**Tethered lighting drone: product brief**

**Who and why**
- Rescue teams, road crews and event firms need one bright light high above a site, all night, without a mast.
- We are a small specialist maker and sell through dealers, who repair with ordinary hand tools.
- Volume: 100 a year.

**What it is**
- A multirotor drone that carries floodlights and a camera, fed by cable from our existing ground winch.

**Light and camera**
- At least 25,000 lm leaving the lamps, daylight white.
- Payload 2 kg, lights and camera together.
- A steadied camera that looks from the horizon to straight down, and 80° to either side.

**Supply**
- 400 V DC through 100 m of three-core cable at 12 g/m, ending in a 12 mm circular connector. The cable's pull must not hang on that connector.
- 1,600 W in hover with the lights on.
- 24 hours aloft without landing.
- If the supply fails, at least 90 s of flight to get down.

**Size and mass**
- Rotors turning: within a 2.0 m circle, 0.75 m high.
- Packed: within a 1.0 m circle, no higher than 0.75 m.
- No more than 9.5 kg without the cable, so one person can carry it.
- One person unfolds it without tools.

**Environment and safety**
- Steady rain, up to 35 °C.
- Lands on hard ground with shocks up to 3 g.
- It hovers near people: one failed rotor drive must not drop it.
- An emergency stop must work whatever the flight electronics do.
- Metal round the 400 V parts earthed; no opening there admits a 12 mm test finger (IEC 60529, IP2X).

**Cost**
- Parts and labour under 5,000 euros at this volume.

# The design

**What 1,600 W will lift**

The cable at full height weighs 100 × 12 g = 1.2 kg. At the 9.5 kg carrying limit I would lift 10.7 kg. The supply decides whether I can.

The 2 m circle decides the rotors. With 70 mm between tips, four rotors could have a radius of 0.39 m, six 0.31 m and eight 0.25 m. Four give the most disc area, but one dead drive tips the craft over. Eight give the least area and need two more drives. I take six. If one fails, its opposite idles and four carry the load.

Folding 22-inch blades can be bought as balanced pairs. Their tips run at 278 mm, a disc of 0.243 m². At 9.4 kg each rotor lifts 9.4 × 9.81 / 6 = 15.4 N, which ideally takes 15.4^1.5 / √(2 × 1.225 × 0.243) = 78 W. At 60 % efficiency the shaft needs 130 W, or 0.40 N·m at 3,100 rpm. The outrunner I choose is rated 0.7 N·m, with a 1.3 N·m peak. Allowing for electrical losses and gusts, I budget 225 W per rotor: 1,350 W for six, plus 250 W for the lamps and electronics. That is the whole 1,600 W.

So supply, not carrying, sets the mass: 9.4 − 1.2 = 8.2 kg for the craft. At 10.7 kg the draw would be about 1,890 W, so I buy a 2 kW converter and keep the difference for gusts.

At 5,500 rpm thrust rises to 15.4 × (5,500/3,100)² = 48 N. With one drive dead, four rotors need 23 N each.

**Arms that fold downward**

The hubs stand on a 1.26 m circle, so the arms must fold. Folded upward, the rotors would stand about 0.95 m high. Folded sideways through 90°, they would still need a circle of more than 1.0 m. Downward by 75°, the span shrinks to 0.89 m and the lowest pod stays 78 mm off the ground. That also sets the tall legs.

The hinge sits 431 mm from the rotor and sees 48 N × 0.431 m = 21 N·m. A latch with play would let the arm rattle. Instead a fork and tongue share two 4 mm pins, and a threaded acetal sleeve runs over both onto a cone. At the hinge the sleeve is 40 mm outside and 33 mm inside its thread, so bending is 21,000 / 3,370 = 6 MPa. Four turns by hand move it 40 mm, clear of the joint. The motor lead runs through the hinge, whose openings pass its plug.

The arms are 30 × 28 mm carbon tubes, bought cut and drilled. Their two holes lie in one plane and set the rotor's axis.

**A frame of two thin plates**

At the arm's root the moment reaches about 48 × 0.48 = 23 N·m. One flat plate would have to take that in bending. Two 1.5 mm plates, 33.5 mm apart between their middles, take it as 0.7 kN of pull and push, with nylon webs between the forks. Carbon laminate would be lighter. The cost aim decides for laser-cut 6061 aluminium.

**Lamps where the air is**

One large lamp under the belly would compete with the converter for space and sit outside the rotors' wash. Four lamps hang under the front and rear arms, 144 mm inboard of the rotor axes and well inside the discs. Each has a 54 W, 7,500 lm array. I take 70 % of that power, 38 W, as heat, and the twelve fins offer 0.026 m². At 40 W/m²K the sink runs 36 K above the air, or 71 °C on a 35 °C day. If a lamp burns without wash, a 90 °C cut-out opens. The perforated cage lets the wash in, while its roof and skirt keep rain off the driver board.

**Tether, converter and reserve**

The cable pulls on a steel eye on the craft's upright axis, so its weight doesn't tip the craft. A bar carries the pull to the sides of the converter case, and the connector carries only current. Air enters through two guarded fans and leaves through 9 mm slots in the floor. Tray and lid are both earthed.

The converter gives 25 V, so hover draws 64 A. Its plug is rated 110 A. A six-cell 2.6 Ah battery joins the same bus through an ideal diode, so it takes over without switching. It isn't charged on board. A tail button, the radio's switched output and a separate stop receiver lie in series, and any one cuts all six drives, also on battery. Without that receiver a hung radio would leave no stop, as the way to the tail button leads under turning blades. It has its own hand transmitter on the ground.

**Landing**

At 3 g each leg takes 8.2 × 9.81 × 3 / 4 = 60 N, 179 mm outboard of its main bolts: 10.8 N·m. The 1 mm belly panel can't hold that. A 5 × 10 mm bar of 7075 joins each left and right leg and sees 10,800 / 83 = 130 MPa.

**A steady camera**

The camera sits in a ball on three direct-drive motors. The tilt motor hangs off-centre and loads the roll axis with 0.039 kg × 9.81 × 0.036 m = 0.014 N·m, against 0.06 rated. A 5 mm imbalance of a 0.2 kg head costs tilt 0.01 N·m, against 0.05. Pan's axis leans with the craft. At 30° the roll motor alone loads it with 0.043 kg × 9.81 × 0.062 m × sin 30° = 0.013 N·m, which leaves most of the rated 0.1 N·m for lead drag and acceleration. The leads pass through hollow shafts, and stops at ±95° keep them from winding up. Four silicone balls of 1 N/mm carry about 0.4 kg, which resonates near 16 Hz. The rotors turn at 52 Hz.

**Making a hundred**

At 100 a year most plastic parts are nylon powder prints, which need no tool. The motor pod is needed 600 times and has the most demanding shape, so it is injection moulded in glass-filled nylon and its tube seat is bored afterwards. The body shells are printed in ASA, and the canopy is vacuum formed. Sheet parts are laser cut. Motors, speed controllers, converter, gimbal motors and carbon tubes are bought.

**Assembly and service**

Forks, webs and power board go on the lower plate, then the upper plate closes the frame. Shells, legs and hangers follow, then converter, camera, arms and lamps. Leads plug into the open board from above before the avionics rack covers it. Canopy, blades and battery come last. With the canopy off, a dealer lifts the rack after four screws. The converter slides out to the rear, with the battery on its lid, once both belly plugs and four thumb screws are undone.

**Check against the brief**

The model that follows lacks a remedy for the payload, which is missed below; that holds up its release.

- Light: 30,000 lm at the arrays, about 27,000 after a tenth lost in the optics. Hot arrays lose more, and only 2,000 lm are spare. To be tested hot; if it falls short, brighter arrays are needed. Daylight white: met at 5,700 K.
- Payload 2 kg: missed at full height. Lamps and camera come to about 1.7 kg and fill the 8.2 kg; another 0.3 kg would take hover about 65 W over the supply. I ask the buyer whether 2 kg up to 75 m will do, as 25 m less cable saves 0.3 kg; otherwise the rest of the craft must lose that, and where is still to be worked out.
- Camera: met. Tilt runs from 30° up to 30° past straight down, pan to 95° each way. In wind the craft leans, and a tilt that ended at 90° would miss straight down by that lean. The flight controller limits it to 30°, which asks for 90 + 30 = 120° of tilt and leaves 9.4 × 9.81 × tan 30° = 53 N against the wind.
- Cable: met. The inlet is a 12 mm circular connector, and the eye takes the pull.
- 1,600 W: to be tested. The budget just reaches it at 8.2 kg, and the converter's own loss must come out of the allowance for gusts.
- 24 hours: to be tested, above all converter and lamp heat.
- Supply failure: 57.7 Wh, 80 % used, at 1,350 W gives 123 s. Met on paper with the lamps off and the battery full. Gusts beyond 2 kW drain it, and 90 s takes 34 of the usable 46 Wh, so the flight controller must land the craft before 12 Wh are gone. That is still to be set.
- Rotors turning: 1.81 m across and 0.68 m high. Met.
- Packed: 0.89 m across and 0.61 m high. Met.
- Mass: 8.2 kg by estimate. Met on paper.
- Unfolding without tools: met. Sleeves turn by hand, blade holders slide back and blades swing out.
- Repair with hand tools: met for screwed parts. Changing an arm is to be tried, as its hinge pins are pressed in.
- One failed drive: thrust suffices; control to be tested. Neighbouring rotors turn opposite ways, so the four left can't hold both heading and level: the flight controller is set to give up heading and land.
- Emergency stop: met in the circuit for a fault of the flight controller or the radio. In the air it depends on the radio or the stop receiver; both are to be tested at full height.
- 3 g landing: the bars hold, as even on one skid they see 260 MPa and 7075-T6 yields near 500; the printed sockets are to be tested.
- Rain: to be tested. The lamps are open to the air, so their boards are varnished before assembly.
- 35 °C: to be tested.
- IP2X: met; the widest slot is 9 mm.
- Earthing: tray and lid are wired to the earth core. Contact to the inlet's shell, the tether eye, the converter's housing and the fan guards is to be tested. The case is painted, so the paint is masked where they are screwed on.
- Cost: not costed. Parts and labour must be added up against the 5,000 euros before release. Aluminium plates, printed parts and a single injection mould serve it.

Weak spots still open: a full cable uses up the whole lifting budget, and the aluminium plates are part of the reason. Folded arms hang on their stops without a catch. A strap round all six, under the blades, is to hold them for carrying; it isn't in the model yet. The front lamps then stand in the camera's sweep, so the camera must face ahead before folding. A clip to keep it there without power has still to be drawn.

design.py (build123d, millimetres) builds the pieces and their assembly, and ends with product, the parts list, where each made piece names the folder of its shop programs. Its other words: bodies: what moves as one, the first standing still; joins: how the copies of a body hold; joints: a tree, each at 0 in the pose drawn; stops: copies that meet at the end of a range; cables: drawn only; order: each copy with the way it comes from, and how far; show: about six seconds of the product at work; yearly: how many are made in a year; spec: the ratings, loads, sizes and flows of such a product; drives: what moves each axis; tools: tool points with their payload; balances: it walks, flies, swims or balances. Part 1 of 4:

FILE: design.py
"""DOST-II tethered lighting hexacopter. The nose points to -y; arm 0 points to +x."""

import functools
import math

from build123d import *


# Arms, measured along the arm from the craft's upright axis
ARMS, ARM_RISE, ARM_Z = 6, 8, 490
LAMP_ARMS = (1, 2, 4, 5)
HINGE_AT, HOLDER_AT, LAMP_AT, MOTOR_AT, TIE_AT = 212, 432, 499, 643, 295
TUBE_D, TUBE_BORE, TUBE_LENGTH = 30, 28, 360

# Fold hinge, measured from its pin; it lies inside the lock sleeve
FOLD, HINGE_PIN_D, HINGE_PIN_LENGTH, HINGE_PLAY, PIN_FIT = 75, 4, 10, 0.05, 0.03
EAR_D, EAR_R, EAR_GAP, EAR_SLOT, EAR_CORNER, EAR_ROOT, EAR_LEAD_IN = 30.5, 8, 18.2, 10, 3, 2, 0.8
FORK_END, FORK_DISC, FORK_FLANGE, FORK_FACE, EAR_FOOT = -82, -31, -29, -20, -17
FORK_D, FORK_SEAT_D, SEAT_TAPER, FORK_W, FORK_RAIL, FORK_CORNER, RAIL_CORNER = 42, 33.4, 8, 9, 7, 4, 2.5
LEAD_WAY, LEAD_WAY_END, LEAD_WAY_CORNER = 18, -34, 3  # round in the fork, oblong in the tongue; the motor lead's XT60 plug, 15.5 x 8.1, passes both
O_RING, O_RING_AT, O_GROOVE_D, O_GROOVE_W = (32, 1.5), -24.5, 32.3, 2
FORK_SCREWS_R, FORK_FIT = (136, 165), 4.1
LOCK_D, LOCK_CORE, LOCK_PITCH, LOCK_STARTS, LOCK_TURNS = 33, 30.8, 5, 2, 4
LOCK_ANGLE, LOCK_TIP, LOCK_PLAY, LOCK_BACKLASH = 60, 1.9, 0.1, 0.085  # a stub trapezoidal thread; the width of its grooves' floor; the play on each flank
TONGUE_THREAD, TONGUE_SPIGOT, TONGUE_END, TONGUE_BORE, TONGUE_FLOOR, BOND = 10, 26, 73, 26, 12, 0.1
TONGUE_LAND_D, TONGUE_LAND_AT = 22.5, 66.5  # a thick rim for the thread of the sleeve's stop screw
SLEEVE_AT, SLEEVE_D, SLEEVE_TIP_D, SLEEVE_LENGTH, SLEEVE_PLAIN, SLEEVE_CONE = -28, 42, 36, 55, 11, 9
LOCK_LEAD, STOP_HEAD_D = LOCK_PITCH * LOCK_STARTS, 4.5
SLEEVE_STOP_AT = SLEEVE_AT + SLEEVE_LENGTH + LOCK_TURNS * LOCK_LEAD + STOP_HEAD_D / 2

# Motor pod, measured from the rotor's axis
POD_D, POD_TOP, POD_BOTTOM, POD_WALL, POD_DECK = 80, 17, -16, 1.9, 2.5
NECK_D, NECK_END, NECK_SLIT, NECK_LUG, NECK_SEAT, NECK_CLAMPS, NECK_POCKET, NECK_RIB = 35, -103, -64, 24, 4.5, (-94, -82), 5.7, 2.2
POD_CLAMPS = [(x, y) for x in NECK_CLAMPS for y in (-20.2, 20.2)]
POD_COVER_D, POD_COVER_T, POD_COVER_R, POD_COVER_ANGLES = 74.8, 0.6, 32.5, (90, 210, 330)
KEEL, KEEL_AT = (20, 10, 19.5), -50
POD_PIN_D, POD_PIN_LENGTH, POD_PIN_AT, PHASE_HOLE_D, PHASE_LEAD_D = 3, 36, -54, 8, 5
ARM_LIGHT = (4, 12, 5)
ESC = (46, 26, 10)

# Motor, measured from the pod's top
MOTOR_D, MOTOR_H, BASE_RIM, RING_Z = 68, 32, 8, (8.5, 23.5)
SLOTS, SLOT, BASE_SLOT_Z, BELL_SLOT_Z = 12, (10, 1), (3, 5.3), (26, 28.3)
MOTOR_SCREW_R, BASE_FLOOR, BASE_BOSS, BASE_BOSS_R, BASE_WALL = 16, 1.5, 6, 19.5, 1.5
BASE_VENT_D, BASE_VENT_R, BELL_VENT_D, BELL_VENT_R, VENTS = 11, 26, 15, 22.5, 6
STEM_D, STEM_TOP, STEM_STEP_D, MOTOR_PILOT = 20, 23, 23, (19, 1.2)
STATOR_D, STATOR_Z, TEETH, MAGNETS, AIR_GAP, RING_BORE = 60, (12.5, 19.5), 24, 28, 0.4, 66
BELL_WEB, BELL_HUB_R, BELL_HUB_Z, BELL_SPIGOT, BELL_ROOM_R, BELL_NOSE_D = 2, 13.5, 25, 2, 31.7, 8.6
SHAFT_D, HUB_PILOT = 6, (9, 2)

# Propeller, 22 x 7 inches
PIVOT_R, ROOT_R, ROOT_T, PROP_PITCH = 22, 8, 4.5, 178
BUSH_D, BUSH_H, PIVOT_PLAY, WASHER_T = 6, 8, 0.2, 0.8
HUB_D, HUB_FLOOR, HUB_PLATE, HUB_STEP, HUB_W, HUB_WINDOW, HUB_SCREW_R, HUB_COVER_W, HUB_COVER_T = 28, 4, 7, 2, 27.8, 21, 10.4, 14, 2.5
HUB_H = HUB_PLATE + BUSH_H
SPRING_H = BUSH_H - ROOT_T - 2 * WASHER_T
BLADE_Z = HUB_PLATE + WASHER_T + ROOT_T / 2
# Blade stations: distance from the pivot, chord, thickness, share of the full twist
BLADE_ROWS = [(17, 16, 4.4, 0), (30, 24, 4.3, 0.35), (45, 36, 4.1, 0.75), (62, 45, 3.9, 0.95), (82, 48, 3.6, 1), (105, 46, 3.3, 1), (130, 42, 3, 1),
              (155, 37, 2.7, 1), (180, 32, 2.4, 1), (205, 27, 2.1, 1), (228, 22, 1.8, 1), (245, 17, 1.5, 1), (256, 10, 1.2, 1)]
BLADE_EDGE, BLADE_CAMBER = 0.8, 0.03
HOLDER_W, HOLDER_T, HOLDER_TOP, HOLDER_BOTTOM, HOLDER_FOOT, HOLDER_MOUTH, HOLDER_TRAVEL = 92, 24, 87, -23, 56, 23, 115
HOLDER_BORE, HOLDER_SLIT, HOLDER_EYE_D, HOLDER_EYE_Z = 28, (29, 2), 4, 30

# Body
BELLY_Z, SPLIT_Z, DECK_Z, SHELL_WALL, SHELL_FLOOR, SHELL_FLANGE, PANEL_T = 483, 515, 542.5, 1.3, 1, 5.5, 1
LOBE_R, LOBE_HALF, NOSE, NOSE_NOTCH, WAIST_X, WAIST_Y = 180, 33, (40, 174), (53, 167), 123, (48, 108)
BELLY_ROWS = [(BELLY_Z, 7), (492, 1.5), (SPLIT_Z, 0)]  # height, and how far the wall stands in
STATUS_LIGHT, STATUS_Z = (33, 6, 20), 521
VENT_SLOTS, VENT_PITCH, VENT_W, VENT_Z = 11, 6, 2.6, (490, 504)
SHELL_SCREW_ACROSS, SHELL_SCREW_Z, SHELL_STRAP = 26.5, 496, (6, 5.5)
STOP_BUTTON_D, STOP_BUTTON_LENGTH, STOP_BUTTON_Z = 16, 22, 528  # at the tail
PLATE_T, FORK_Z, PLATE_LOBE, LOWER_RING, UPPER_RING, PLATE_BAR = 1.5, (496, 528), 171, (92, 126), (102, 124), 10
FRAME_H = FORK_Z[1] - FORK_Z[0]
WEB_AT, WEB_SCREW_X, WEB_T, WEB_BOSS_D, WEB_HOLE_X, WEB_HOLE_D = 109, 46, 1.4, 6.4, 20, 18
SPACER_D, SPACER_BORE, SPIGOT_D, BOLTED_FLANGE, M4_WASHER = 8, 4.3, 6.5, 5, (9, 4.3, 0.8)
NOSE_TAB_Y, NOSE_TAB, NOSE_PILLAR_LENGTH = -142, (44, 34, 30), FRAME_H  # the tab's length, and its window
BOARD, BOARD_HOLE, BOARD_T, BOARD_STANDOFF = (140, 120), 44, 1.6, 8
MOTOR_SOCKETS = [(70, 0, 0), (30, 60, 90), (-30, 60, 90), (-70, 0, 180), (-30, -60, 270), (30, -60, 270)]  # mouth, and the way that it faces
LAMP_SOCKETS = [(65, 50), (-65, 50), (-65, -50), (65, -50)]
SOCKETS = {"controller": (29, 6), "radio": (29, -14), "stop receiver": (29, 24), "gimbal": (-27, -13), "stop": (-29, 3), "thermistor": (-29, 13)}
TERMINAL_X, TERMINAL_Y, TERMINAL_H = 8, {"converter": -24, "battery": 38}, 7
DRIVER_SOCKETS = {"supply": (-32, 0), "LED": (32, 0)}
BOARD_Z = FORK_Z[0] - PLATE_T + BOARD_STANDOFF
LAMP_HOLE, LAMP_HOLE_D, LAMP_LEAD_D = (48, 79), 12, 4  # the lead's XT30 plug passes it
GIMBAL_HOLE, GIMBAL_HOLE_D = (0, -149), 15  # the lead's JST XH plug passes it
POWER_OUTLET, BATTERY_OUTLET, OUTLET_Y, OUTLET_SCREW_X, PLUG_H = (28, 14, 14), (31, 13, 14), 81, 20, 20  # the converter's QS8 plugs into the belly in front, the battery's AS150U behind
OUTLET_FLANGE = 4  # it lies under the belly panel
RACK, RACK_T, RACK_BEND, RACK_SCREW = (50, 244, 15), 0.8, 0.8, (12, 116)
FLIGHT_CONTROLLER, RADIO, RADIO_Y, GNSS_D, GNSS_H, GNSS_Y, GNSS_STAND, PAD_T = (44, 84, 14), (44, 56, 18), -78, 50, 14, 80, 44, 3
STOP_RECEIVER, STOP_RECEIVER_Y = (40, 18, 14), 54  # between the flight controller and the GNSS stand

# Canopy; rows: y, crown, half width of the spine's top and foot, height of its foot and of the shoulder
CANOPY_WALL, CANOPY_DRAFT, CANOPY_EDGE, CANOPY_GAP, TAB_Z, TAB_RISE, TAB_FLAT_R = 1.1, 7, 3, 0.1, 560, 9, 156
CANOPY_ROWS = [(0, 611.5, 52, 63, 596, 578), (60, 609, 51, 62, 594, 577), (120, 597, 45, 57, 585, 571), (180, 571, 35, 50, 562, 556)]
CANOPY_CHEEK = [(64, 147), (112, 119)]
POST_D, POST_COLLAR_D, POST_FLATS, POST_STUD = 7, 10, 8, 8

# Landing gear; lengths along a strut run from the skid's axis
SKID_X, SKID_D, SKID_LENGTH, STRUT_Y, STRUT_D, SPLAY, LEG_WALL = 267, 22, 482, 67, 18, 21, 1
STRUT_FROM, STRUT_TO, SOCKET_MOUTH, SOCKET_D, TUBE_PLAY, SKID_PLAY, LEAD_IN = 18, 478, 435, 24, 0.25, 0.05, 0.8
SOCKET_SCREW_X, SOCKET_SCREW_Y, SOCKET_PINCH = 88, 17, (-13, 443)
BEARER, BEARER_BOSS_D, BEARER_SCREW_X, BEARER_SLEEVE_D, BEARER_LUG_W = (216, 5, 10), 12, 71, 6, 8
TEE_LENGTH, TEE_TOP, TEE_WALL, TEE_GAP, TEE_SEAT, TEE_BOLT_SEAT = 43, 42, 2.3, 1.4, 4.5, 10
TEE_SCREWS = [(-15, 36), (15, 36), (0, 14.5)]
FOOT_D, FOOT_LENGTH, FOOT_END, FOOT_GROOVES = 40, 84, 6, (8, 15, 69, 76)
SKID_Z = FOOT_D / 2

# Lamp, measured from the arm's axis
CLAMP, CLAMP_TOP, CLAMP_UNDER, CLAMP_GAP = (47, 50), 19, -10, 1
CLAMP_SCREWS = [(x, y) for x in (-14, 14) for y in (-20.2, 20.2)]
LAMP_POST, LAMP_POST_SCREWS = (42, 33), [(x, y) for x in (-17, 17) for y in (-12.5, 12.5)]
LAMP_POST_WALL, LAMP_POST_STEP, LAMP_INLET_Z = 1.2, -28, -44
CAGE, CAGE_TOP, CAGE_H, CAGE_T, CAGE_EDGE, CAGE_HOLE_D, CAGE_GRID, CAGE_PITCH, CAGE_MARGIN = 118, -66, 54.5, 1, 3, 5.4, (13, 5), (8, 7.5), 11
CAGE_BOSS, CAGE_BOSS_AT, FLOOR_SCREW_AT = (11, 4), 44, 53.5
CAGE_ROOM, CAGE_RIB, SKIRT_H, LAMP_FLOOR_T, FLOOR_HUB, FLOOR_ARM = 53, 6, 14, 1.2, (64, 62), 11
LAMP_FLOOR_Z = CAGE_TOP - CAGE_ROOM
LED, LED_HOLES, LED_PAD, LED_BASE, LED_H, LED_LEAD_D = 40, 34, 0.3, 1.9, 3.8, 3
SINK_LENGTH, SINK_H, SINK_BASE, FINS, FIN_T, FIN_PITCH = 58, 22, 3, 12, 1, LED_HOLES / 6
CUT_OUT, CUT_OUT_X = (3.7, 20, 7.5), 2 * FIN_PITCH  # it opens if a lamp burns without the rotor's wash
LENS_D, LENS_FLANGE_D, LENS_FLANGE, LENS_H, GASKET_T, LENS_GASKET = 46, 50, 2.5, 17, 3, 2.4
LENS_RING_D, LENS_RING_H, LENS_RING_ROOM, LENS_RING_FOOT, LENS_EAR_D, LENS_SCREW_Y, LENS_LIP = 69, 10.5, (55, 2.6), (57, 3.8), 7, 25.5, 1
DRIVER_BOARD, DRIVER_SPACER, DRIVER_HOLE = (76, 38), 3, (0, -8)

# Converter and battery
CASE, CASE_Z, CASE_T, LID_T, CASE_BEND, CASE_FLANGE = (170, 300, 63), 341, 1, 0.8, 1, 15
FAN, FAN_T, FAN_X, FAN_Z, FAN_HOLES, FAN_OPENING, GUARD_D, GUARD_T = 50, 10, 43, 374, 40, 46, 65, 1
CASE_SCREW_Y, CASE_SCREW_Z, CASE_STOP_Z, CASE_STOP_HEAD_D, CASE_TAB = 135, 348, 362, 5.5, (28, 40)
CONVERTER, CONVERTER_Y, CONVERTER_HOLES, FIN_DEPTH = (78, 164, 45), 20, (66, 150), 22
ANCHOR, ANCHOR_BOSS_D, ANCHOR_END, EYE_LENGTH = (5, 12), 13, (13, 7), 12
BAFFLE_Y, BAFFLE_T, FIN_PAD = -45, 10, (150, 6)
INLET_X, INLET_Z, CASE_LEAD, CASE_LEAD_D, EARTH_AT = 62, 374, (0, -88), 30, (0, 126)  # the converter's QS8 plug passes the lid
LUG, MAIN_LEAD_D, MAIN_LEAD_X = (8, 15, 0.8), {"converter": 5.5, "battery": 6.5}, 5
HANGER_Y, HANGER_T, HANGER_HEAD, HANGER_SCREW_X, HANGER_SCREW_Y, HANGER_X = 102, 10, 22, 80, 6, 106
HANGER_WALL, HANGER_PLAY, HANGER_LEAD_IN, HANGER_DRIVER_D, LEDGE, HEAD_GROOVE = 2.2, 0.2, 1.2, 6, (7, 4), (2.2, 7)
THUMB_Z, THUMB_D, THUMB_HEAD, THUMB_LENGTH, THUMB_THREAD, THUMB_NUT_H = 373, 10, 22, 27, 12, 4
BATTERY, BATTERY_PLAY, BATTERY_RAIL, BATTERY_WALL, BATTERY_SCREW = (52, 110, 44), 0.6, 3, 1.4, (31, 25)
BATTERY_PAD, BATTERY_BED, STRAP, STRAP_Z = (30, 20, 8), 5.5, (20, 1.2), 24  # the strap squeezes the pad to its bed

# Camera
PAN_Y, BALL_Z, BALL_R, BALL_WALL, HEAD_HALF, ROLL_POSE = -235, 292, 45, 2, 24, -48
BRACKET_W, BRACKET_POST_W, BRACKET_HEAD_Z, BRACKET_Y, BRACKET_FOOT_Y = 66, 39, 468, (-182, -135), (-222, -198)
BRACKET_SCREWS = [(x, y) for x in (-26, 26) for y in (-157, -143)]
SHELF, SHELF_Z, SHELF_T, SHELF_WALL, DAMPER_PLATE_T = (96, 92), 412, 7, 1.8, 1.5
SHELF_BOLTS = [(-24, -39), (0, -39), (24, -39), (-27, 39), (27, 39)]
SHELF_SCREWS = [(x, 25) for x in (-13, 13)]
GIMBAL_PILLARS, GIMBAL_PILLAR_LENGTH, PILLAR_D = [(x, y) for x in (-37, 37) for y in (-17, 17)], 47.5, 6
DAMPERS, DAMPER_D, DAMPER_H, DAMPER_NECK, DAMPER_WALL = [(x, y) for x in (-36, 36) for y in (-35, 35)], 14, 12, 8, 1
CRADLE_Z = SHELF_Z - SHELF_T - DAMPER_PLATE_T - GIMBAL_PILLAR_LENGTH
PAN_TOP = CRADLE_Z + DAMPER_H
PAN_MOTOR, SMALL_MOTOR, GIMBAL_SCREW_R, GIMBAL_BORE, GIMBAL_CONTROLLER = (43, 22), (34, 16), 8, 7, (48, 48, 24)
PAN_STOP, PAN_LUG, PAN_LUG_Y, PAN_TAB, PAN_TAB_AT, CRADLE_WINDOW = 95, (14, 6, 14), 25, (6, 12), 23.5, 64
PAN_ARM_W, PAN_ARM_T, BRIDGE_Y, BRIDGE_H, CHEEK_GAP, LUG_T = 20, 7, (46, 54), 26, 1, 7
TILT_HUB, TILT_BOSS, IDLE_BOSS, IDLE_BEARING, IDLE_AT = 28, (39, 49), (23, 51), (10, 19, 5), 27
STUB_SHANK, STUB_LENGTH, STUB_BORE, STUB_BOSS_D = (8, 7), 6, 6, 12.6
GIMBAL_LEAD_D, LEAD_GROOVE, CONTROLLER_ROOM = 1.5, (5.4, 5), (24, 8)  # the groove's width and depth
BEZEL_D, BEZEL_Y, BEZEL_H, WINDOW_D, WINDOW_T = 43, -38, 5, 30, 1.5
CAMERA, CAMERA_BACK, HEAD_SCREW_Z = (32, 44, 32), 26, 29

X, Y, Z = Vector(1, 0, 0), Vector(0, 1, 0), Vector(0, 0, 1)
ADD, CUT, KEEP = Mode.ADD, Mode.SUBTRACT, Mode.INTERSECT
STANDING = (Align.CENTER, Align.CENTER, Align.MIN)
CLEAR = {2.2: 2.5, 2.5: 2.9, 2.9: 3.3, 3: 3.4, 4: 4.5}  # clearance holes by screw
PILOT = {2.2: 1.75, 2.9: 2.3}  # pilot holes of the thread-forming screws
CLINCH_HOLE = {3: 4.2, 4: 5.4}


def sin(degrees):
    return math.sin(math.radians(degrees))


def cos(degrees):
    return math.cos(math.radians(degrees))


def tan(degrees):
    return math.tan(math.radians(degrees))


def polar(r, angle):
    return (r * cos(angle), r * sin(angle))


def ring(r, count, start=0):
    return [polar(r, start + 360 * i / count) for i in range(count)]


def corners(x, y):
    return [(x, y), (-x, y), (-x, -y), (x, -y)]


def at(points, z):
    return [(x, y, z) for x, y in points]


def anticlockwise(points):
    area = sum(a[0] * b[1] - b[0] * a[1] for a, b in zip(points, points[1:] + points[:1]))
    return points if area > 0 else points[::-1]


def inset(points, by):
    """The same polygon with every side moved inward."""
    points, moved = anticlockwise(points), []
    for a, b, c in zip(points[-1:] + points, points, points[1:] + points[:1]):
        n, m = (Z.cross(Vector(q) - Vector(p)).normalized() for p, q in ((a, b), (b, c)))
        corner = Vector(b) + (n + m) * (by / (1 + n.dot(m)))
        moved.append((corner.X, corner.Y))
    return moved


def outline(points, plane=Plane.XY, radius=0):
    with BuildSketch(plane) as sketch:
        Polygon(*anticlockwise(list(points)), align=None)
        if radius:
            fillet(sketch.vertices(), radius)
    return sketch.sketch


def turned(profile, axis=Axis.Z, mode=ADD):
    """Revolves a half section of (radius, height) points."""
    plane = {(0, 0, 1): Plane.XZ, (1, 0, 0): Plane.YX, (0, 1, 0): Plane.XY}[tuple(axis.direction)]
    revolve(outline(profile, plane), axis, mode=mode)


def rod(starts, d, length, along=Z, mode=ADD):
    with Locations(*[Plane(start, z_dir=along) for start in starts]):
        Cylinder(d / 2, length, align=STANDING, mode=mode)


def bore(starts, d, length, along=Z):
    rod(starts, d, length, along, CUT)


def lead_in(start, d, along):
    """Chamfers the mouth of a bore."""
    with Locations(Plane(start, z_dir=along)):
        Cone(d / 2 + LEAD_IN, d / 2, LEAD_IN, align=STANDING, mode=CUT)


def nut_pockets(starts, depth, along):
    """They keep M3 nuts from turning."""
    with BuildSketch(*[Plane(start, z_dir=along) for start in starts], mode=Mode.PRIVATE) as pockets:
        RegularPolygon(2.9, 6, major_radius=False)
    extrude(pockets.sketch, depth, dir=along, mode=CUT)


def slab(xs, ys, zs, radius=0, mode=ADD):
    points = [(xs[0], ys[0]), (xs[1], ys[0]), (xs[1], ys[1]), (xs[0], ys[1])]
    extrude(outline(points, Plane.XY.offset(min(zs)), radius), abs(zs[1] - zs[0]), mode=mode)


def span(width, middle=0):
    return (middle - width / 2, middle + width / 2)


def channel(width, height, t, r, plane):
    """The section of a sheet bent to a U, standing on its web."""
    with BuildSketch(plane) as sketch:
        with Locations((0, height)):
            RectangleRounded(width, 2 * height, r + t)
            RectangleRounded(width - 2 * t, 2 * (height - t), r, mode=CUT)
        Rectangle(width, height, align=(Align.CENTER, Align.MIN), mode=KEEP)
    return sketch.sketch


def openings(holes, plane):
    """Each is (across, height or along, width, length): a circle, or a slot that stands upright."""
    with BuildSketch(plane) as sketch:
        for x, y, width, length in holes:
            with Locations((x, y)):
                SlotOverall(length, width, rotation=90) if length else Circle(width / 2)
    return sketch.sketch


# ---------------------------------------------------------------- body

def whole_plan(quarter):
    half = quarter + [(x, -y) for x, y in quarter[::-1]]
    return anticlockwise(half + [(-x, y) for x, y in half[::-1]])


def lobe_corner(side):
    return (LOBE_R * cos(60) + side * LOBE_HALF * sin(60), LOBE_R * sin(60) - side * LOBE_HALF * cos(60))


BODY_PLAN = whole_plan([NOSE, NOSE_NOTCH, lobe_corner(-1), lobe_corner(1), (WAIST_X, WAIST_Y[1]), (WAIST_X, WAIST_Y[0]), (LOBE_R, LOBE_HALF)])
HULL_PLAN = whole_plan([NOSE, NOSE_NOTCH, *CANOPY_CHEEK, (WAIST_X, WAIST_Y[1])])
ARM = [Pos(0, 0, ARM_Z) * Rot(0, 0, 360 * k / ARMS) * Rot(0, -ARM_RISE, 0) for k in range(ARMS)]
FORK_SCREWS = [p for r in FORK_SCREWS_R for p in ring(r, ARMS)]
SOCKET_SCREWS = [p for side in (-1, 1) for p in corners(SOCKET_SCREW_X, STRUT_Y + side * SOCKET_SCREW_Y)]
HANGER_SCREWS = [p for side in (-1, 1) for p in corners(HANGER_SCREW_X, HANGER_Y + side * HANGER_SCREW_Y)]
BEARER_SCREWS, SPACERS = corners(BEARER_SCREW_X, STRUT_Y), SOCKET_SCREWS + HANGER_SCREWS + BRACKET_SCREWS
OUTLETS = {-OUTLET_Y: POWER_OUTLET, OUTLET_Y: BATTERY_OUTLET}
OUTLET_SCREWS, OUTLET_FOOT_Z = corners(OUTLET_SCREW_X, OUTLET_Y), BELLY_Z - OUTLET_FLANGE
LOBES = [Rot(0, 0, 360 * k / ARMS) for k in range(ARMS)]
WEBS = [lobe * Pos(0, WEB_AT, FORK_Z[0]) for lobe in LOBES]
WEB_SCREWS = [tuple((web * Pos(x, 0, 0)).position)[:2] for web in WEBS for x in (-WEB_SCREW_X, WEB_SCREW_X)]
BELLY_LEAN = BELLY_ROWS[1][1] / (SPLIT_Z - BELLY_ROWS[1][0])


def lobe_face(z):
    return LOBE_R - BELLY_LEAN * (SPLIT_Z - z)


SHELL_SCREWS = [lobe * Plane((lobe_face(SHELL_SCREW_Z), side * SHELL_SCREW_ACROSS, SHELL_SCREW_Z), z_dir=(1, 0, -BELLY_LEAN)).location for lobe in LOBES for side in (-1, 1)]


def shell_holes(d, depth):
    with Locations(*SHELL_SCREWS):
        Cylinder(d / 2, 2 * depth, mode=CUT)


def walls(plan, rows, mode=ADD):
    loft([outline(inset(plan, by), Plane.XY.offset(z)) for z, by in rows], ruled=True, mode=mode)


def body_openings():
    """Where the root forks and the status light pass both shells."""
    for arm in ARM:
        bore([(arm * Pos(HINGE_AT + FORK_DISC - 8, 0, 0)).position], FORK_D + 0.6, 20, arm.x_axis.direction)
    slab(span(STATUS_LIGHT[0] + 0.4), span(12, -NOSE[1]), span(STATUS_LIGHT[2] + 0.4, STATUS_Z), mode=CUT)


FLANGE_Z = (BELLY_Z + PANEL_T, BELLY_Z + PANEL_T + SHELL_FLOOR)
SPACER_H = FORK_Z[0] - PLATE_T - FLANGE_Z[0]


def make_lower_shell():
    foot = BELLY_ROWS[0][1]
    with BuildPart() as shell:
        walls(BODY_PLAN, [(FLANGE_Z[0], foot), *BELLY_ROWS[1:]])
        walls(BODY_PLAN, [(FLANGE_Z[1], foot + SHELL_WALL - 0.3), *[(z, by + SHELL_WALL) for z, by in BELLY_ROWS[1:]]], CUT)
        walls(BODY_PLAN, [(z, foot + SHELL_FLANGE) for z in FLANGE_Z], CUT)
        shell_holes(CLEAR[2.2], 2)
        with Locations(*[(0, side * NOSE[1], VENT_Z[0]) for side in (-1, 1)]), GridLocations(VENT_PITCH, 0, VENT_SLOTS, 1):
            Box(VENT_W, 14, VENT_Z[1] - VENT_Z[0], align=STANDING, mode=CUT)
        body_openings()
    return shell.part


def make_belly_panel():
    with BuildPart() as panel:
        with BuildSketch():
            Polygon(*inset(BODY_PLAN, BELLY_ROWS[0][1]), align=None)
            drilled(SPACERS, SPIGOT_D + 0.2)
            drilled(BEARER_SCREWS, BEARER_SLEEVE_D + 0.2)
            drilled(OUTLET_SCREWS, CLEAR[3])
            drilled(corners(*LAMP_HOLE), LAMP_HOLE_D)
            drilled([GIMBAL_HOLE], GIMBAL_HOLE_D)
            for y, outlet in OUTLETS.items():
                with Locations((0, y)):
                    RectangleRounded(outlet[0] + 0.5, outlet[1] + 0.5, 1, mode=CUT)
        extrude(amount=PANEL_T)
    return panel.part


SPIGOT_H, BOLTED_Z = PANEL_T + BOLTED_FLANGE, BELLY_Z - BOLTED_FLANGE
SPACER_PROFILE = [(SPIGOT_D / 2 - 0.3, -SPIGOT_H), (SPIGOT_D / 2, 0.3 - SPIGOT_H), (SPIGOT_D / 2, 0), (SPACER_D / 2, 0), (SPACER_D / 2, SPACER_H)]


def make_belly_spacer():
    """Its spigot passes the belly panel and the flange of a leg, a hanger or the camera's bracket, so that the screw clamps metal on metal."""
    with BuildPart() as spacer:
        turned([(SPACER_BORE / 2, -SPIGOT_H), *SPACER_PROFILE, (SPACER_BORE / 2, SPACER_H)])
    return spacer.part


def make_upper_shell():
    """Two straps in each lobe reach down to the screws of the lower shell."""
    under, low, (width, depth) = DECK_Z - SHELL_FLOOR, SHELL_SCREW_Z - 3.5, SHELL_STRAP
    top, foot = LOBE_R - SHELL_WALL, lobe_face(low) - SHELL_WALL
    strap = [(foot, low), (top, SPLIT_Z), (top + 0.5, SPLIT_Z), (top + 0.5, SPLIT_Z + 12), (top - 2, SPLIT_Z), (foot - depth, low + 8), (foot - depth, low)]
    with BuildPart() as shell:
        walls(BODY_PLAN, [(SPLIT_Z, 0), (DECK_Z, 0)])
        walls(BODY_PLAN, [(SPLIT_Z, SHELL_WALL), (under, SHELL_WALL)], CUT)
        extrude(outline(whole_plan([(36, 150), (111, 100)]), Plane.XY.offset(under), 10), SHELL_FLOOR, mode=CUT)
        for lobe in LOBES:
            for side in (-1, 1):
                extrude(lobe * outline(strap, Plane.XZ.offset(side * SHELL_SCREW_ACROSS)), width / 2, both=True)
        shell_holes(PILOT[2.2], 9)
        bore(at(ring(FORK_SCREWS_R[1], ARMS), under), POST_D + 0.5, SHELL_FLOOR)
        bore([(0, NOSE[1], STOP_BUTTON_Z)], STOP_BUTTON_D + 0.3, SHELL_WALL, -Y)
        body_openings()
    return shell.part


def canopy_section(y, crown, top, foot, foot_z, shoulder_z, wall):
    """A cut across the canopy: a crowned spine between two sloping shoulders."""
    edge, edge_z, low = WAIST_X + 2, crown - top / 10, DECK_Z - 5
    half = [(edge, low), (edge, shoulder_z), (foot, foot_z), (top, edge_z)]
    points = inset(half + [(-x, z) for x, z in half[::-1]], wall)
    with BuildSketch(Plane.XZ.offset(-y)) as sketch:
        with BuildLine():
            Polyline(*points[4:], *points[:4])
            ThreePointArc(points[3], (0, crown - wall), points[4])
        make_face()
    return sketch.sketch


def round_skirt(radius):
    """Rounds the corners and the top edge of the canopy's steep sides."""
    skirt = {edge for face in faces() if 0.05 < face.normal_at().Z < 0.2 for edge in face.edges()}
    fillet([edge for edge in edges() if edge in skirt and edge.center().Z > DECK_Z + 1], radius)


@functools.cache
def canopy_body(wall=0):
    """The canopy's outside or, with a wall, the room in it."""
    lean, high = tan(CANOPY_DRAFT), 75
    drafted = [(DECK_Z, wall), (DECK_Z + high, wall + high * lean)]
    rows = [(-row[0], *row[1:]) for row in CANOPY_ROWS[:0:-1]] + CANOPY_ROWS
    with BuildPart() as tabs:
        walls(BODY_PLAN, [(DECK_Z, wall), (TAB_Z + TAB_RISE, wall + (TAB_Z + TAB_RISE - DECK_Z) * lean)])
        turned([(0, DECK_Z), (200, DECK_Z), (200, TAB_Z - wall), (TAB_FLAT_R, TAB_Z - wall), (WAIST_X - 8, TAB_Z + TAB_RISE - wall - 0.5), (0, TAB_Z)], mode=KEEP)
        round_skirt(CANOPY_EDGE - wall)
    with BuildPart() as hull:
        loft([canopy_section(*row, wall) for row in rows])
        walls(HULL_PLAN, drafted, KEEP)
        round_skirt(CANOPY_EDGE - wall)
        add(tabs.part)
    return hull.part


def make_canopy():
    outside, room = canopy_body(), canopy_body(CANOPY_WALL)
    with BuildPart() as canopy:
        add(outside)
        add(room, mode=CUT)
        slab(span(400), span(400), (DECK_Z, DECK_Z + CANOPY_GAP), mode=CUT)
        bore(at(ring(FORK_SCREWS_R[1], ARMS), TAB_Z - 3), CLEAR[3], 4)
    return canopy.part


def plate_ring(apothems, lobe_root):
    with BuildSketch() as sketch:
        RegularPolygon(apothems[1], ARMS, major_radius=False)
        with PolarLocations(0, ARMS):
            Polygon((125, -lobe_root), (PLATE_LOBE, -11), (PLATE_LOBE, 11), (125, lobe_root), align=None)
        RegularPolygon(apothems[0], ARMS, major_radius=False, mode=CUT)
        with Locations((0, NOSE_TAB_Y)):  # four pillars join the two plates' tabs into a box that carries the camera
            Rectangle(BRACKET_W, NOSE_TAB[0])
            Rectangle(*NOSE_TAB[1:], mode=CUT)
    return sketch.sketch


def drilled(points, d):
    with Locations(*points):
        Circle(d / 2, mode=CUT)


def frame_holes():
    """A close hole and a close slot set each fork's direction."""
    drilled(FORK_SCREWS[ARMS:], FORK_FIT)
    with PolarLocations(FORK_SCREWS_R[0], ARMS):
        SlotOverall(FORK_FIT + 0.6, FORK_FIT, mode=CUT)
    drilled(WEB_SCREWS, CLEAR[2.9])
    drilled(BRACKET_SCREWS, CLEAR[3])


def make_lower_plate():
    frame = plate_ring(LOWER_RING, 26)
    with BuildPart() as plate:
        with BuildSketch() as sketch:
            add(frame)
            with Locations((0, -BOARD_HOLE), (0, BOARD_HOLE)):
                Rectangle(190, PLATE_BAR)
            fillet(sketch.vertices(), 2)
            frame_holes()
            drilled(SOCKET_SCREWS + HANGER_SCREWS, CLINCH_HOLE[4])
            drilled(corners(BOARD_HOLE, BOARD_HOLE), CLINCH_HOLE[3])
        extrude(amount=PLATE_T)
    return plate.part


def make_upper_plate():
    frame = plate_ring(UPPER_RING, 18)
    with BuildPart() as plate:
        with BuildSketch() as sketch:
            add(frame)
            fillet(sketch.vertices(), 2)
            frame_holes()
            drilled(corners(*RACK_SCREW), CLINCH_HOLE[3])
        extrude(amount=PLATE_T)
    return plate.part


def make_frame_web():
    """Between two forks, it makes one beam of the two plates."""
    bosses = ring(WEB_SCREW_X, 2)
    with BuildPart() as web:
        slab(span(2 * WEB_SCREW_X), span(WEB_T), (0, FRAME_H))
        rod(at(bosses, 0), WEB_BOSS_D, FRAME_H)
        bore(at(bosses, 0), PILOT[2.9], 10)
        bore(at(bosses, FRAME_H), PILOT[2.9], 10, -Z)
        bore([(side * WEB_HOLE_X, -WEB_T, FRAME_H / 2) for side in (-1, 1)], WEB_HOLE_D, 2 * WEB_T, Y)
    return web.part


GNSS_SCREWS = [(x, GNSS_Y) for x in (-17, 17)]
RACK_FLOOR = [(x, y, CLEAR[3], 0) for x, y in corners(*RACK_SCREW) + GNSS_SCREWS] + [(0, y, 18, 40) for y in (RADIO_Y, -24, 24, GNSS_Y)]


def make_avionics_rack():
    """A channel across the upper plate, too stiff for the rotors to shake. Four screws take it off, and lay the power board open."""
    with BuildPart() as rack:
        extrude(channel(RACK[0], RACK[2], RACK_T, RACK_BEND, Plane.XZ), RACK[1] / 2, both=True)
        extrude(openings(RACK_FLOOR, Plane.XY), RACK_T, mode=CUT)
    return rack.part


POST_H = TAB_Z - CANOPY_WALL - FORK_Z[1] - PLATE_T
POST_COLLAR_Z = DECK_Z - FORK_Z[1] - PLATE_T
POST_PROFILE = [(0, -POST_STUD), (1.6, -POST_STUD), (2, 0.4 - POST_STUD), (2, -1.5), (1.5, -1.5), (1.5, 0), (POST_D / 2, 0), (POST_D / 2, POST_COLLAR_Z),
                (POST_COLLAR_D / 2, POST_COLLAR_Z), (POST_COLLAR_D / 2, POST_H), (0, POST_H)]


def tapped(starts, d, thread, along):
    """A blind thread at its major diameter, with the tap drill's end beyond it."""
    pitch = {2.5: 0.45, 3: 0.5, 4: 0.7}[d]
    bore(starts, d, thread, along)
    bore(starts, d - pitch, thread + 4 * pitch, along)


def make_canopy_post():
    """It screws the upper plate to a fork, holds the upper shell down and carries the canopy."""
    with BuildPart() as post:
        turned(POST_PROFILE)
        for side in (-1, 1):
            slab((side * POST_FLATS / 2, side * POST_COLLAR_D), span(POST_COLLAR_D), (POST_H - 8, POST_H), mode=CUT)
        tapped([(0, 0, POST_H)], 3, 8, -Z)
    return post.part


def make_power_board():
    with BuildPart() as board:
        slab(span(BOARD[0]), span(BOARD[1]), (0, BOARD_T), 5)
        bore(at(corners(BOARD_HOLE, BOARD_HOLE), 0), 3.2, BOARD_T)
    return board.part


def make_gnss_stand():
    """It lifts the compass away from the power leads."""
    feet = [(x, 0, 0) for x, _ in GNSS_SCREWS]
    with BuildPart() as stand:
        slab(span(42), span(26), (0, 2), 5)
        rod([(0, 0, 0)], 20, GNSS_STAND)
        rod(feet, 7, 11)
        bore([(0, 0, 0)], 17, GNSS_STAND - 2)
        bore(feet, PILOT[2.9], 11)
    return stand.part


def make_controller_pad():
    with BuildPart() as pad:
        slab(span(FLIGHT_CONTROLLER[0]), span(FLIGHT_CONTROLLER[1] - 4), (0, PAD_T), 4)
    return pad.part


# ---------------------------------------------------------------- arm

def on_fork(r, z):
    """A place given by radius and height, in the fork's own axes."""
    return (r * cos(ARM_RISE) + (z - ARM_Z) * sin(ARM_RISE) - HINGE_AT, 0, (z - ARM_Z) * cos(ARM_RISE) - r * sin(ARM_RISE))


def fork_flat(x, z):
    """The height, at x, of the level face that lies against a plate."""
    return (z - ARM_Z - (x + HINGE_AT) * sin(ARM_RISE)) / cos(ARM_RISE)


def seat_r(x):
    """The radius, at x, of the cone on which the sleeve seats."""
    return FORK_SEAT_D / 2 + (FORK_FACE - x) * tan(SEAT_TAPER)


FORK_UP = Vector(sin(ARM_RISE), 0, cos(ARM_RISE))
FORK_EAR_R = EAR_R - HINGE_PLAY
O_GROOVE = span(O_GROOVE_W, O_RING_AT)
RAILS_Z = (FORK_Z[0] + FORK_RAIL, FORK_Z[1] - FORK_RAIL)
FORK_PROFILE = [(FORK_D / 2, FORK_END), (FORK_D / 2, FORK_FLANGE), (seat_r(FORK_FLANGE), FORK_FLANGE), (seat_r(FORK_FACE), FORK_FACE), (EAR_D / 2, FORK_FACE), (EAR_D / 2, FORK_EAR_R)]
FOLD_STOP = (FORK_EAR_R * cos(FOLD), -FORK_EAR_R * sin(FOLD))
FOLD_STOP_END = (FOLD_STOP[0] - 17.5 * sin(FOLD), FOLD_STOP[1] - 17.5 * cos(FOLD))


def make_root_fork():
    """Two rails lie against the plates, and the motor's lead runs between them."""
    mouth = [(FORK_EAR_R - EAR_LEAD_IN, EAR_GAP / 2), (FORK_EAR_R, EAR_GAP / 2 + EAR_LEAD_IN)]
    with BuildPart() as fork:
        turned([(0, FORK_END), *FORK_PROFILE, (LEAD_WAY / 2, FORK_EAR_R), (LEAD_WAY / 2, LEAD_WAY_END), (0, LEAD_WAY_END)], Axis.X)
        turned([(r, O_GROOVE[i]) for r, i in ((O_GROOVE_D / 2, 0), (FORK_D, 0), (FORK_D, 1), (O_GROOVE_D / 2, 1))], Axis.X, CUT)
        for side in (-1, 1):
            slab((FORK_END, FORK_DISC), (side * FORK_W / 2, side * FORK_D), span(FORK_D), mode=CUT)
        for z, way in zip(FORK_Z, (-1, 1)):  # the faces for the plates set the arm's rise
            with BuildSketch(Plane.XZ) as waste:
                Polygon(*anticlockwise([(x, fork_flat(x, z)) for x in (FORK_END - 10, FORK_DISC)] + [(x, way * FORK_D) for x in (FORK_DISC, FORK_END - 10)]), align=None)
                fillet(waste.vertices(), FORK_CORNER)
            extrude(amount=FORK_W, both=True, mode=CUT)
            for r in FORK_SCREWS_R:
                bore([on_fork(r, z)], 4, FORK_RAIL + 1, FORK_UP * -way)
        window = [(x, fork_flat(x, z)) for x, z in ((FORK_END - 10, RAILS_Z[0]), (FORK_DISC, RAILS_Z[0]), (FORK_DISC, RAILS_Z[1]), (FORK_END - 10, RAILS_Z[1]))]
        extrude(outline(window, Plane.XZ, RAIL_CORNER), FORK_W, both=True, mode=CUT)
        slab((EAR_FOOT, 20), span(EAR_GAP), span(FORK_D), EAR_ROOT, CUT)
        extrude(outline(mouth + [(x, -y) for x, y in mouth[::-1]]), EAR_D, both=True, mode=CUT)
        with BuildSketch(Plane.XZ):  # the ears' underside stops the folded arm
            with BuildLine():
                RadiusArc((FORK_EAR_R, 0), FOLD_STOP, FORK_EAR_R)
                Polyline(FOLD_STOP, FOLD_STOP_END, (FOLD_STOP_END[0], -20), (FORK_EAR_R, -20), (FORK_EAR_R, 0))
            make_face()
        extrude(amount=EAR_D, both=True, mode=CUT)
        bore([(0, -EAR_D, 0)], HINGE_PIN_D - PIN_FIT, 2 * EAR_D, Y)
    return fork.part


TONGUE_W, TONGUE_CREST, TONGUE_ROOT = EAR_GAP - 0.2, (LOCK_D - LOCK_PLAY) / 2, LOCK_CORE / 2 - LOCK_PLAY
TONGUE_PROFILE = [(EAR_D / 2, -EAR_R), (EAR_D / 2, TONGUE_THREAD), (TONGUE_CREST, TONGUE_THREAD + 1.2), (TONGUE_CREST, TONGUE_SPIGOT), ((TUBE_BORE - BOND) / 2, TONGUE_SPIGOT),
                  ((TUBE_BORE - BOND) / 2, TONGUE_END - 0.5), ((TUBE_BORE - BOND) / 2 - 0.5, TONGUE_END)]
SLEEVE_GROOVE_AT = (LOCK_PITCH / 2 + LOCK_BACKLASH - SLEEVE_AT) % LOCK_PITCH - LOCK_PITCH  # screwed tight, it bears on the flanks that push it home


def lock_thread(floor, depth, first, last):
    """Cuts the grooves along x, a turn at a time; their floor lies at a radius, and they open by depth from it."""
    flare = abs(depth) * tan(LOCK_ANGLE / 2)
    section = outline([(floor, -LOCK_TIP / 2), (floor, LOCK_TIP / 2), (floor + depth, LOCK_TIP / 2 + flare), (floor + depth, -LOCK_TIP / 2 - flare)], Plane.XZ)
    with BuildLine(mode=Mode.PRIVATE) as helix:
        Helix(LOCK_LEAD, LOCK_LEAD, floor)
    turn = sweep(section, helix.line, is_frenet=True, mode=Mode.PRIVATE)
    for i in range(math.ceil((last - first) / LOCK_PITCH) + 1):
        add(Plane.YZ.offset(first + i * LOCK_PITCH).location * turn, mode=CUT)


def make_hinge_tongue():
    with BuildPart() as tongue:
        turned([(EAR_SLOT / 2, -EAR_R), *TONGUE_PROFILE, (TONGUE_LAND_D / 2, TONGUE_END), (TONGUE_LAND_D / 2, TONGUE_FLOOR), (EAR_SLOT / 2, TONGUE_FLOOR)], Axis.X)
        bore([(TONGUE_FLOOR, 0, 0)], TONGUE_BORE, TONGUE_LAND_AT - TONGUE_FLOOR, X)
        lock_thread(TONGUE_ROOT, 1.4, 0, TONGUE_SPIGOT - 1)
        for side in (-1, 1):
            slab((-EAR_R, EAR_R), (side * TONGUE_W / 2, side * EAR_D), span(EAR_D), mode=CUT)
        with BuildSketch(Plane.XZ) as waste:
            with Locations((EAR_R, 0)):
                Rectangle(EAR_D, 2 * EAR_D, align=(Align.MAX, Align.CENTER))
            with Locations((EAR_R, 0)):
                SlotCenterToCenter(2 * EAR_R, 2 * EAR_R, mode=CUT)
            fillet([v for v in waste.vertices() if v.X > EAR_R - 0.1 and abs(v.Y) < EAR_D / 2], EAR_CORNER)
        extrude(amount=EAR_D, both=True, mode=CUT)
        slab((-20, EAR_R), span(EAR_SLOT), span(EAR_D), EAR_ROOT, CUT)
        with BuildSketch(Plane.YZ):
            RectangleRounded(EAR_SLOT, LEAD_WAY, LEAD_WAY_CORNER)
        extrude(amount=TONGUE_FLOOR, mode=CUT)
        bore([(0, -EAR_D, 0)], HINGE_PIN_D + PIN_FIT, 2 * EAR_D, Y)
        bore([(SLEEVE_STOP_AT, 0, 0)], 2.5, TUBE_D, -Z)
    return tongue.part


SLEEVE_PROFILE = [(SLEEVE_D / 2, 0), (SLEEVE_D / 2, SLEEVE_PLAIN), (SLEEVE_TIP_D / 2 + 0.5, SLEEVE_LENGTH - 1), (SLEEVE_TIP_D / 2, SLEEVE_LENGTH)]
SLEEVE_SEAT = [(seat_r(SLEEVE_AT) + 0.5, 0), *[(seat_r(SLEEVE_AT + x), x) for x in (0.5, SLEEVE_CONE)]]


def make_lock_sleeve():
    """Four turns of a two-start thread run it onto the fork's cone, where it holds the arm without play; the drag of the O-ring keeps it from shaking loose."""
    with BuildPart() as sleeve:
        turned([*SLEEVE_PROFILE, (LOCK_CORE / 2, SLEEVE_LENGTH), (LOCK_CORE / 2, SLEEVE_CONE), *SLEEVE_SEAT[::-1]], Axis.X)
        lock_thread(LOCK_D / 2, -1.4, SLEEVE_GROOVE_AT, SLEEVE_LENGTH)
    return sleeve.part


def make_arm_tube():
    """Its two holes lie in one plane, and set the rotor's axis: one takes the sleeve's stop screw, the other the pod's pin."""
    with BuildPart() as arm:
        rod([(0, 0, 0)], TUBE_D, TUBE_LENGTH, X)
        bore([(0, 0, 0)], TUBE_BORE, TUBE_LENGTH, X)
        bore([(SLEEVE_STOP_AT - TONGUE_SPIGOT, 0, 0)], 2.55, TUBE_D, -Z)
        bore([(MOTOR_AT + POD_PIN_AT - HINGE_AT - TONGUE_SPIGOT, 0, -TUBE_D)], POD_PIN_D, 2 * TUBE_D)
    return arm.part


TUBE_END = HINGE_AT + TONGUE_SPIGOT + TUBE_LENGTH - MOTOR_AT
MOTOR_SCREWS = ring(MOTOR_SCREW_R, 4, 45)
POD_COVER_SCREWS = [polar(POD_COVER_R, a) for a in POD_COVER_ANGLES]
PHASE_HOLE = (0, -BASE_VENT_R)
ARM_LIGHT_AT = (POD_D / 2 - 0.5, 0, POD_BOTTOM)
POD_INNER, POD_UNDER = POD_D / 2 - POD_WALL, POD_TOP - POD_DECK
POD_ROOM = [(0, POD_BOTTOM - 3), (POD_INNER + 0.4, POD_BOTTOM - 3), (POD_INNER - 0.1, 9), (POD_INNER - 4, POD_UNDER), (0, POD_UNDER)]
NECK_SEAT_R = TUBE_D / 2 + 0.05
NECK_BORE = [(NECK_SEAT_R + 0.6, NECK_END), (NECK_SEAT_R, NECK_END + 0.6), (NECK_SEAT_R, TUBE_END), (TUBE_BORE / 2 - 0.4, TUBE_END), (TUBE_BORE / 2 - 0.6, -33)]


def neck_slit():
    """It lets the neck close on the tube, and widens toward the mouth for draft."""
    with BuildPart() as slit:
        extrude(outline([(NECK_END, -0.95), (NECK_SLIT, -0.6), (NECK_SLIT, 0.6), (NECK_END, 0.95)], Plane.XZ), NECK_LUG + 1, both=True)
    return slit.part


def make_motor_pod():
    """Its deck is closed, so that rain which falls through the motor runs off outside."""
    r, pilot, slit = POD_D / 2, MOTOR_PILOT[0] / 2 - 0.1, neck_slit()
    with BuildPart() as pod:
        turned([(0, POD_BOTTOM), (r - 0.6, POD_BOTTOM), (r - 0.25, POD_BOTTOM + 2), (r, 0), (r - 0.2, 10), (MOTOR_D / 2 + 1, POD_TOP), (0, POD_TOP)])
        turned([(0, POD_TOP), (pilot, POD_TOP), (pilot, POD_TOP + MOTOR_PILOT[1] - 0.4), (pilot - 0.4, POD_TOP + MOTOR_PILOT[1]), (0, POD_TOP + MOTOR_PILOT[1])])
        rod([(NECK_END, 0, 0)], NECK_D, TUBE_END - NECK_END, X)
        with BuildSketch(Plane.YZ.offset(TUBE_END)):
            Circle(NECK_D / 2)
        with BuildSketch(Plane.YZ.offset(-28)):
            Ellipse(NECK_D / 2, 15)
        loft()
        with BuildSketch(), Locations((sum(NECK_CLAMPS) / 2, 0)):
            Rectangle(26, 2 * NECK_LUG)
        extrude(amount=NECK_SEAT, both=True, taper=1)
        with BuildSketch(), Locations(*[(x, 0) for x in NECK_CLAMPS]), GridLocations(NECK_POCKET + NECK_RIB, 0, 2, 1):  # the ribs keep the nuts from turning
            Rectangle(NECK_RIB, 2 * NECK_LUG)
        extrude(amount=11, both=True, taper=1)
        slab((-84, -60), span(12), (15, NECK_D / 2 + 0.8), 2)
        with BuildSketch(Plane.XY.offset(POD_BOTTOM + 3)), Locations((KEEL_AT, 0)):
            RectangleRounded(*KEEL[:2], 3)
        extrude(amount=-KEEL[2] - POD_BOTTOM - 3, taper=2)
        with BuildSketch(Plane.XY.offset(POD_UNDER - 2)), Locations((0, -MOTOR_D / 2 - 2)):
            Rectangle(14, 2.6)
        extrude(amount=POD_DECK + 6, taper=1)
        turned(POD_ROOM, mode=CUT)
        with BuildSketch(Plane.XY.offset(POD_UNDER)), PolarLocations(POD_COVER_R, len(POD_COVER_ANGLES), POD_COVER_ANGLES[0]):
            Circle(2.5)
        extrude(amount=POD_BOTTOM + POD_COVER_T - POD_UNDER, taper=0.5)
        bore(at(POD_COVER_SCREWS, POD_BOTTOM), PILOT[2.2], 9)
        turned([(0, NECK_END), *NECK_BORE, (0, NECK_BORE[-1][1])], Axis.X, CUT)
        add(slit, mode=CUT)
        bore(at(POD_CLAMPS, -10), CLEAR[3], 20)
        bore(at(MOTOR_SCREWS, POD_UNDER), CLEAR[3], POD_DECK)
        bore([(*PHASE_HOLE, POD_UNDER)], PHASE_HOLE_D, POD_DECK)
        bore([(POD_PIN_AT, 0, -KEEL[2])], POD_PIN_D, 2 * KEEL[2])
        with BuildSketch(Plane.XY.offset(POD_BOTTOM)), Locations(ARM_LIGHT_AT[:2]):
            Rectangle(8, ARM_LIGHT[1] + 0.25)
        extrude(amount=ARM_LIGHT[2], taper=1, mode=CUT)
    return pod.part

def make_pod_cover():
    """It spreads the speed controller's heat."""
    with BuildPart() as cover:
        with BuildSketch():
            Circle(POD_COVER_D / 2)
            drilled(POD_COVER_SCREWS, CLEAR[2.2])
            with Locations((0, -22), (0, 22)):
                SlotOverall(30, 4, mode=CUT)
        extrude(amount=POD_COVER_T)
    return cover.part


HUB_SCREWS = ring(HUB_SCREW_R, 2)
PIVOTS = ring(PIVOT_R, 2, 90)


def hub_plan():
    with BuildSketch() as sketch:
        Circle(HUB_D / 2)
        SlotCenterToCenter(2 * PIVOT_R, 2 * ROOT_R, rotation=90)
        fillet([v for v in sketch.vertices() if abs(abs(v.X) - ROOT_R) < 0.01 and abs(v.Y) < HUB_D / 2], 6.5)
    return sketch.sketch


def make_propeller_hub():
    """A folded blade lies against the wall beside its pivot."""
    with BuildPart() as hub:
        extrude(hub_plan(), HUB_H)
        slab(span(2 * HUB_D), span(HUB_WINDOW), (HUB_FLOOR, HUB_H), mode=CUT)
        for side in (-1, 1):
            for heights in ((0, HUB_STEP), (HUB_PLATE, HUB_H)):
                slab(span(HUB_D), (side * HUB_W / 2, side * 40), heights, mode=CUT)
        bore([(0, 0, 0)], HUB_PILOT[0], HUB_FLOOR)
        bore(at(HUB_SCREWS, 0), CLEAR[3], HUB_FLOOR)
        bore(at(PIVOTS, 0), 4, HUB_H)
    return hub.part


def make_hub_cover():
    with BuildPart() as cover:
        with BuildSketch():
            SlotCenterToCenter(2 * PIVOT_R, HUB_COVER_W, rotation=90)
            drilled(PIVOTS, 4.2)
            SlotOverall(HUB_WINDOW, 7, rotation=90, mode=CUT)
        extrude(amount=HUB_COVER_T)
    return cover.part


def blade_line(x, chord, thickness, twist, share):
    """The middle of the blade's section, at a share of the chord behind the leading edge."""
    y = chord * (0.5 - 0.12 * twist - share)
    return y, twist * (y * PROP_PITCH / (2 * math.pi * (x + PIVOT_R)) + 4 * BLADE_CAMBER * chord * share * (1 - share))


def blade_section(row):
    shares, fullness = (0, 0.04, 0.14, 0.32, 0.55, 0.8, 1), (0, 0.42, 0.8, 1, 0.84, 0.42, 0)
    middle = [(*blade_line(*row, share), (BLADE_EDGE + full * (row[2] - BLADE_EDGE)) / 2) for share, full in zip(shares, fullness)]
    upper, lower = ([(y, z + side * half) for y, z, half in middle] for side in (1, -1))
    with BuildSketch(Plane.YZ.offset(row[0])) as sketch:
        with BuildLine():
            Spline(*upper)
            Line(upper[-1], lower[-1])
            Spline(*lower[::-1])
            Line(lower[0], upper[0])
        make_face()
    return sketch.sketch


def make_blade_anticlockwise():
    """It turns on a steel bush that the pivot screw clamps; a wave spring on two nylon washers gives the friction that holds it."""
    neck = BLADE_ROWS[0][0]
    with BuildPart() as blade:
        loft([blade_section(row) for row in BLADE_ROWS])
        with BuildSketch():
            Circle(ROOT_R)
            Rectangle(neck + 1, 2 * ROOT_R, align=(Align.MIN, Align.CENTER))
            Circle((BUSH_D + PIVOT_PLAY) / 2, mode=CUT)
        extrude(amount=ROOT_T / 2, both=True, taper=1)
    return blade.part


def make_blade_clockwise():
    other = make_blade_anticlockwise()
    with BuildPart() as blade:
        add(other)
        mirror(about=Plane.XZ, mode=Mode.REPLACE)
    return blade.part


def make_blade_holder():
    """Of firm EVA foam, drawn flat: x runs across the arm and y up. Turned over, it suits the other hand."""
    row = min(BLADE_ROWS, key=lambda r: abs(r[0] - MOTOR_AT + HOLDER_AT))
    (y0, z0), (y1, z1), (y, z) = (blade_line(*row, share) for share in (0, 1, 0.5))
    slant = math.degrees(math.atan2(z0 - z1, y0 - y1))
    half = [(HOLDER_MOUTH / 2 + 3, HOLDER_BOTTOM), (HOLDER_FOOT / 2, HOLDER_BOTTOM), (HOLDER_W / 2, 25), (HOLDER_W / 2, HOLDER_TOP)]
    with BuildPart() as holder:
        with BuildSketch() as sketch:
            Polygon(*half[1:], *[(-u, v) for u, v in half[:0:-1]], align=None)
            fillet(sketch.vertices(), 11)
            Circle(HOLDER_BORE / 2, mode=CUT)
            Polygon((-HOLDER_MOUTH / 2, -5), (-half[0][0], HOLDER_BOTTOM), half[0], (HOLDER_MOUTH / 2, -5), align=None, mode=CUT)
            with Locations(*[Pos(side * PIVOT_R - y, POD_TOP + MOTOR_H + BLADE_Z + z - 0.3) * Rot(0, 0, -slant) for side in (-1, 1)]):
                Rectangle(*HOLDER_SLIT, mode=CUT)
                drilled(ring(HOLDER_SLIT[0] / 2, 2), HOLDER_EYE_D)
            drilled([(0, HOLDER_EYE_Z)], HOLDER_EYE_D)
        extrude(amount=HOLDER_T)
    return holder.part


# ---------------------------------------------------------------- landing gear

LEG = Pos(SKID_X, 0, SKID_Z) * Rot(0, -SPLAY, 0)


def on_strut(across, along, y=0):
    return (LEG * Pos(across, y, along)).position


def make_leg_socket():
    along, out = LEG.z_axis.direction, LEG.x_axis.direction
    with BuildPart() as socket:
        rod([on_strut(0, SOCKET_MOUTH)], SOCKET_D, 75, along)
        extrude(outline([(-9, SOCKET_MOUTH + 12), (9, SOCKET_MOUTH + 12), (22, 505), (-22, 505)], Plane(LEG.position + out * 8.5, x_dir=Y, z_dir=out)), 3)
        rod([on_strut(*SOCKET_PINCH, -6)], 10, 14.5, Y)
        eye = on_strut(SOCKET_D / 2 + 6, SOCKET_MOUTH + 10, -2.5)
        rod([eye], 14, 5, Y)
        bore([eye], 9, 5, Y)
        slab(span(100, SOCKET_SCREW_X), span(60), (BELLY_Z, BELLY_Z + 40), mode=CUT)
        slab((BEARER_SCREW_X - 6, BEARER[0] / 2 + 1), span(2 * SOCKET_SCREW_Y + 12), (BOLTED_Z, BELLY_Z), 8)
        bore([on_strut(0, SOCKET_MOUTH)], STRUT_D + TUBE_PLAY, STRUT_TO - SOCKET_MOUTH, along)
        lead_in(on_strut(0, SOCKET_MOUTH), STRUT_D + TUBE_PLAY, along)
        bore([on_strut(0, STRUT_TO)], STRUT_D - 4, 30, along)
        with Locations(LEG * Pos(-SOCKET_D / 2, 0, SOCKET_MOUTH)):
            Box(16, TEE_GAP, 28, align=STANDING, mode=CUT)
        bore([on_strut(*SOCKET_PINCH, -15)], CLEAR[3], 30, Y)
        bore([on_strut(*SOCKET_PINCH, -6)], 6.8, 10, -Y)
        nut_pockets([on_strut(*SOCKET_PINCH, 6)], 10, Y)
        bore([(SOCKET_SCREW_X, side * SOCKET_SCREW_Y, BOLTED_Z) for side in (-1, 1)], SPIGOT_D + 0.3, BOLTED_FLANGE)
        bore([(BEARER_SCREW_X, 0, BOLTED_Z)], BEARER_SLEEVE_D + 0.3, BOLTED_FLANGE)
    return socket.part


BEARER_HOLES, BEARER_LUGS = ring(BEARER_SCREW_X, 2), [(side * OUTLET_SCREW_X, OUTLET_Y - STRUT_Y) for side in (-1, 1)]


def bearer_plan():
    with BuildSketch() as sketch:
        Rectangle(*BEARER[:2])
        with Locations(*BEARER_HOLES):
            Circle(BEARER_BOSS_D / 2)
        for x, y in BEARER_LUGS:
            with Locations((x, y)):
                Rectangle(BEARER_LUG_W, y, align=(Align.CENTER, Align.MAX))
                Circle(BEARER_LUG_W / 2)
        fillet(sketch.vertices().filter_by(lambda v: abs(abs(v.Y) - BEARER[1] / 2) < 0.01), 2)
    return sketch.sketch
